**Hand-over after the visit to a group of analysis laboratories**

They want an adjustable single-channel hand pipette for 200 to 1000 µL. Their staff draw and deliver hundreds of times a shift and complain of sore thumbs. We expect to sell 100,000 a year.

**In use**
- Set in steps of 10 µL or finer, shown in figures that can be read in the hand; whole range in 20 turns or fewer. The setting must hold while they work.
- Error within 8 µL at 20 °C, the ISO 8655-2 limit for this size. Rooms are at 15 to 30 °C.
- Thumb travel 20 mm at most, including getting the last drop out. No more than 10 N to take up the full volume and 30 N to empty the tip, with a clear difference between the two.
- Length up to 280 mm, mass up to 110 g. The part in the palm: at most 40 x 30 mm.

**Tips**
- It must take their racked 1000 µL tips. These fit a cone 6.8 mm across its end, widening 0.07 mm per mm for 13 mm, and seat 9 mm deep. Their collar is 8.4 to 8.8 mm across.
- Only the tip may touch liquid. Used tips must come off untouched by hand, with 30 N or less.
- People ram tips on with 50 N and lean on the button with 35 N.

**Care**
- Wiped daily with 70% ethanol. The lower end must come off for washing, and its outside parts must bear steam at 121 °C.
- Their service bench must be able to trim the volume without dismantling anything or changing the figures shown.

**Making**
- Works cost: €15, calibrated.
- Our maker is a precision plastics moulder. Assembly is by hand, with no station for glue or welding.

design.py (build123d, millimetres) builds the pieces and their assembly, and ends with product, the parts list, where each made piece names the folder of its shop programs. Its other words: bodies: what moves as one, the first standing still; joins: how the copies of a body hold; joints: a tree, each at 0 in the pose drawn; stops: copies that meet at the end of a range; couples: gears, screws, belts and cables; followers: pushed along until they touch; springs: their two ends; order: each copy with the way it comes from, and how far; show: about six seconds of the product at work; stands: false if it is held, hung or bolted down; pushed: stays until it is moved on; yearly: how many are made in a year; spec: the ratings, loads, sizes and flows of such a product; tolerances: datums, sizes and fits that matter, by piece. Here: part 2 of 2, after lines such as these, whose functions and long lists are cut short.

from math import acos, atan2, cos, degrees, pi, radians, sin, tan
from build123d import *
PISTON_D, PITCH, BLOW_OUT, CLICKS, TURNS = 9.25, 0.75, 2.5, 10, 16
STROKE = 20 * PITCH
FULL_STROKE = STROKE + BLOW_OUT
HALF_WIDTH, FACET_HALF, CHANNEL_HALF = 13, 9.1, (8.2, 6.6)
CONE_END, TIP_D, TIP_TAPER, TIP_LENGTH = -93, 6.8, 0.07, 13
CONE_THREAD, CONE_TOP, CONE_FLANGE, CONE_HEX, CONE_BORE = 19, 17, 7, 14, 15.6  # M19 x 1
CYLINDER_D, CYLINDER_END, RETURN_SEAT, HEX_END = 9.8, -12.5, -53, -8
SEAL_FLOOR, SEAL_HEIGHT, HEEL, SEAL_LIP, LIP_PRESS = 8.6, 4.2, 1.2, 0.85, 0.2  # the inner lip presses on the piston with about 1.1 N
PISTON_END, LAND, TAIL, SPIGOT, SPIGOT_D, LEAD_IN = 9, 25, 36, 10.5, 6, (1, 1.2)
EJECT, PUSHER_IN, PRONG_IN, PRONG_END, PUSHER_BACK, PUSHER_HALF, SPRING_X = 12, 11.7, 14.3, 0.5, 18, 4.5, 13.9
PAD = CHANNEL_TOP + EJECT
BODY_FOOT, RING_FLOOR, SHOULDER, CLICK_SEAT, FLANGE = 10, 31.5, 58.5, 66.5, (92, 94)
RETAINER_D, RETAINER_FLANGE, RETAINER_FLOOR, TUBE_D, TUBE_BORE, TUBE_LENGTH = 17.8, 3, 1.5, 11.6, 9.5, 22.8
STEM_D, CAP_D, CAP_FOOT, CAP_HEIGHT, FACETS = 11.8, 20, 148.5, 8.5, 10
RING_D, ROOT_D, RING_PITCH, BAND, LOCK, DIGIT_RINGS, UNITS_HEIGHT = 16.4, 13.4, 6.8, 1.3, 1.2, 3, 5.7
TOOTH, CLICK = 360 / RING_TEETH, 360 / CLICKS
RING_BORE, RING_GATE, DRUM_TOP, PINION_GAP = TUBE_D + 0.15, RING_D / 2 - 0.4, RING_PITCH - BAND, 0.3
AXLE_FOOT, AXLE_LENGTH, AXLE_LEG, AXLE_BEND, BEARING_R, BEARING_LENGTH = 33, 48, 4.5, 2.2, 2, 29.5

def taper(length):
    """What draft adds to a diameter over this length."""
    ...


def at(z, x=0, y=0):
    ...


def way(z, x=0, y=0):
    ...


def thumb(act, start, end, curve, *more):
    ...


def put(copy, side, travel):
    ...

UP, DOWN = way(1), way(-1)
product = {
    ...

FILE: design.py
    "order": [
        {"put": ["Inner body-1"]},
        {"group": "screw", "steps": [{"put": ["Spindle-1"]}, put("Travelling nut-1", UP, 27)]},
        put("@screw", DOWN, 102),
        put("Click spring-1", DOWN, 59), put("Click ring-1", DOWN, 53), put("Units ring-1", DOWN, 52),
        put("Digit ring-1", DOWN, 44), put("Digit ring-2", DOWN, 37), put("Digit ring-3", DOWN, 30), put("Retainer-1", DOWN, 47),
        put("Pinion-1", way(0, 1), 8), put("Pinion-2", way(0, 1), 8), put("Pinion-3", way(0, 1), 8),
        {"put": ["Axle-1"], "path": [way(BEARING_LENGTH + 2), way(0, 6)]},
        put("Handle-1", UP, 128), put("Window-1", way(0, 0, -1), 6), put("Hook cover-1", UP, 10),
        put("Blow-out spring-1", UP, 40), put("Stop sleeve-1", UP, 38), put("Calibration nut-1", UP, 14),
        put("Knob-1", UP, 30), put("Knob screw-1", UP, 50), put("Button cap-1", UP, 8),
        {"group": "cone", "steps": [{"put": ["Tip cone-1"]}, put("Lip seal-1", UP, 12), put("Seal bush-1", UP, 10), put("Return spring-1", UP, 72), put("Piston-1", UP, 47), put("Seal spring-1", UP, 36)]},
        put("@cone", DOWN, 47),
        put("Ejector spring-1", UP, 46), put("Ejector pusher-1", UP, 130), put("Ejector sleeve-1", DOWN, 102),
    ],
    "show": [
        {"move": {"plunger": STROKE}, "seconds": 0.7}, {"move": {"plunger": 0}, "seconds": 0.9},
        {"move": {"plunger": FULL_STROKE}, "seconds": 0.9}, {"move": {"plunger": 0}, "seconds": 0.5},
        {"move": {"eject": EJECT}, "seconds": 0.5}, {"move": {"eject": 0}, "seconds": 0.4},
        {"move": {"volume": 360 * TURNS / 4}, "seconds": 2.2},
    ],
    "stands": False,
    "tolerances": {
        "Piston": {"general": "ISO 2768-mK", "datums": [[SPIGOT_D / 2 - 0.4, 0, LAND + SPIGOT], [PISTON_D / 2, 0, LAND / 2]], "features": [{"at": [PISTON_D / 2, 0, LAND / 2], "size": "h7", "ra": 0.4}]},
        "Tip cone": {"general": "ISO 2768-mK", "datums": [[10, 0, BODY_FOOT], [CONE_BORE / 2, 0, SEAL_FLOOR + 2]],
                     "features": [{"at": [(TIP_D + TIP_TAPER * 5) / 2, 0, CONE_END + 5], "size": [-0.05, 0.05]},  # a tip seats within 0.7 of its place
                                  {"at": [CONE_BORE / 2, 0, SEAL_FLOOR + 2], "size": [-0.08, 0.08], "ra": 0.8}]},
        "Retainer": {"general": "ISO 2768-mK", "datums": [[-7, 0, 0], [TUBE_D / 2, 0, TUBE_LENGTH / 2]], "features": [{"at": [TUBE_D / 2, 0, TUBE_LENGTH / 2], "size": [-0.05, 0.05]}]},
        "Digit ring": {"general": "ISO 2768-mK", "datums": [[-6.3, 0, 0]], "features": [{"at": [(RING_BORE + taper(1)) / 2, 0, RING_PITCH - 1], "size": [-0.05, 0.05]}]},
        "Units ring": {"general": "ISO 2768-mK", "datums": [[-6.3, 0, 0]], "features": [{"at": [(RING_BORE + taper(1)) / 2, 0, 1.8], "size": [-0.05, 0.05]}]},
    },
    "spec": {
        "size": [250, 26, None],
        "grams": 95,
        "mates": [["Tip cone-1", "tip cone 1000"]],
        "wetted": ["Tip cone-1", "Piston-1", "Lip seal-1", "Return spring-1"],  # by vapour and splashes; only the tip holds liquid
        "meets": ["water", "ethanol"],
        "range_c": [5, 40],
        "flows": [{"of": "air", "bar": 0.05, "in": at(CYLINDER_END + 2, 3.5), "out": at(CONE_END + 1), "bore": 1}],
        "work": [{"drive": "plunger", "by": "finger", "out": "piston", "travel": FULL_STROKE}],
        "loads": [{"joint": "plunger", "newtons": 35}, {"joint": "eject", "newtons": 25}, {"joint": "volume", "newton_metres": 0.05},
                  {"on": "Tip cone-1", "newtons": 50, "way": UP, "at": at(CONE_END)}],
        "acts": [
            {"act": "volume dial", "joint": "volume", "from": 0, "to": 360, "grip": "Button cap-1", "at": at(CAP_FOOT + 3, CAP_D / 2), "hold": "Handle-1",
             "by": ["Click spring-1", ["Click ring-1", "Units ring-1"], ["Spindle-1", "Travelling nut-1"], "Return spring-1"],
             "curve": [[CLICK * (k + part), torque] for k in range(CLICKS) for part, torque in ((0, 0), (0.04, 35), (0.46, 46), (0.54, -7), (0.96, -4))] + [[360, 0]], "source": "worked"},
            {"act": "tip on", "mate": "tip 1000", "from": 0, "to": 9, "grip": "Handle-1", "at": at(80, 0, -HALF_WIDTH), "hold": "tip rack",
             "by": ["stretch of the tip's collar on the cone"], "curve": [[0, 0], [8.3, 0.5], [8.7, 9], [9, 18]], "source": "usual values"},
            thumb("plunger first stop", 0, STROKE, [[0, 0], [0.2, 6], [0.6, 5.7], [STROKE, 7.4]]),
            thumb("draw liquid", STROKE, 0, [[STROKE, -6], [0.2, -4.2], [0, 0]]),
            thumb("plunger blow-out", 0, FULL_STROKE, [[0, 0], [0.2, 6], [0.6, 5.7], [STROKE, 7.4], [STROKE + 0.1, 20.3], [FULL_STROKE, 26.1]], "Blow-out spring-1"),
            {"act": "tip eject", "joint": "eject", "from": 0, "to": EJECT, "grip": "Ejector pusher-1", "at": at(PAD + 5.3, 21), "hold": "Handle-1",
             "by": ["Ejector spring-1", "grip of the tip on the cone"], "curve": [[0, 0], [0.2, 3.6], [1.5, 4], [1.7, 16], [2.3, 4.4], [EJECT, 8]], "source": "worked"},
        ],
    },
}
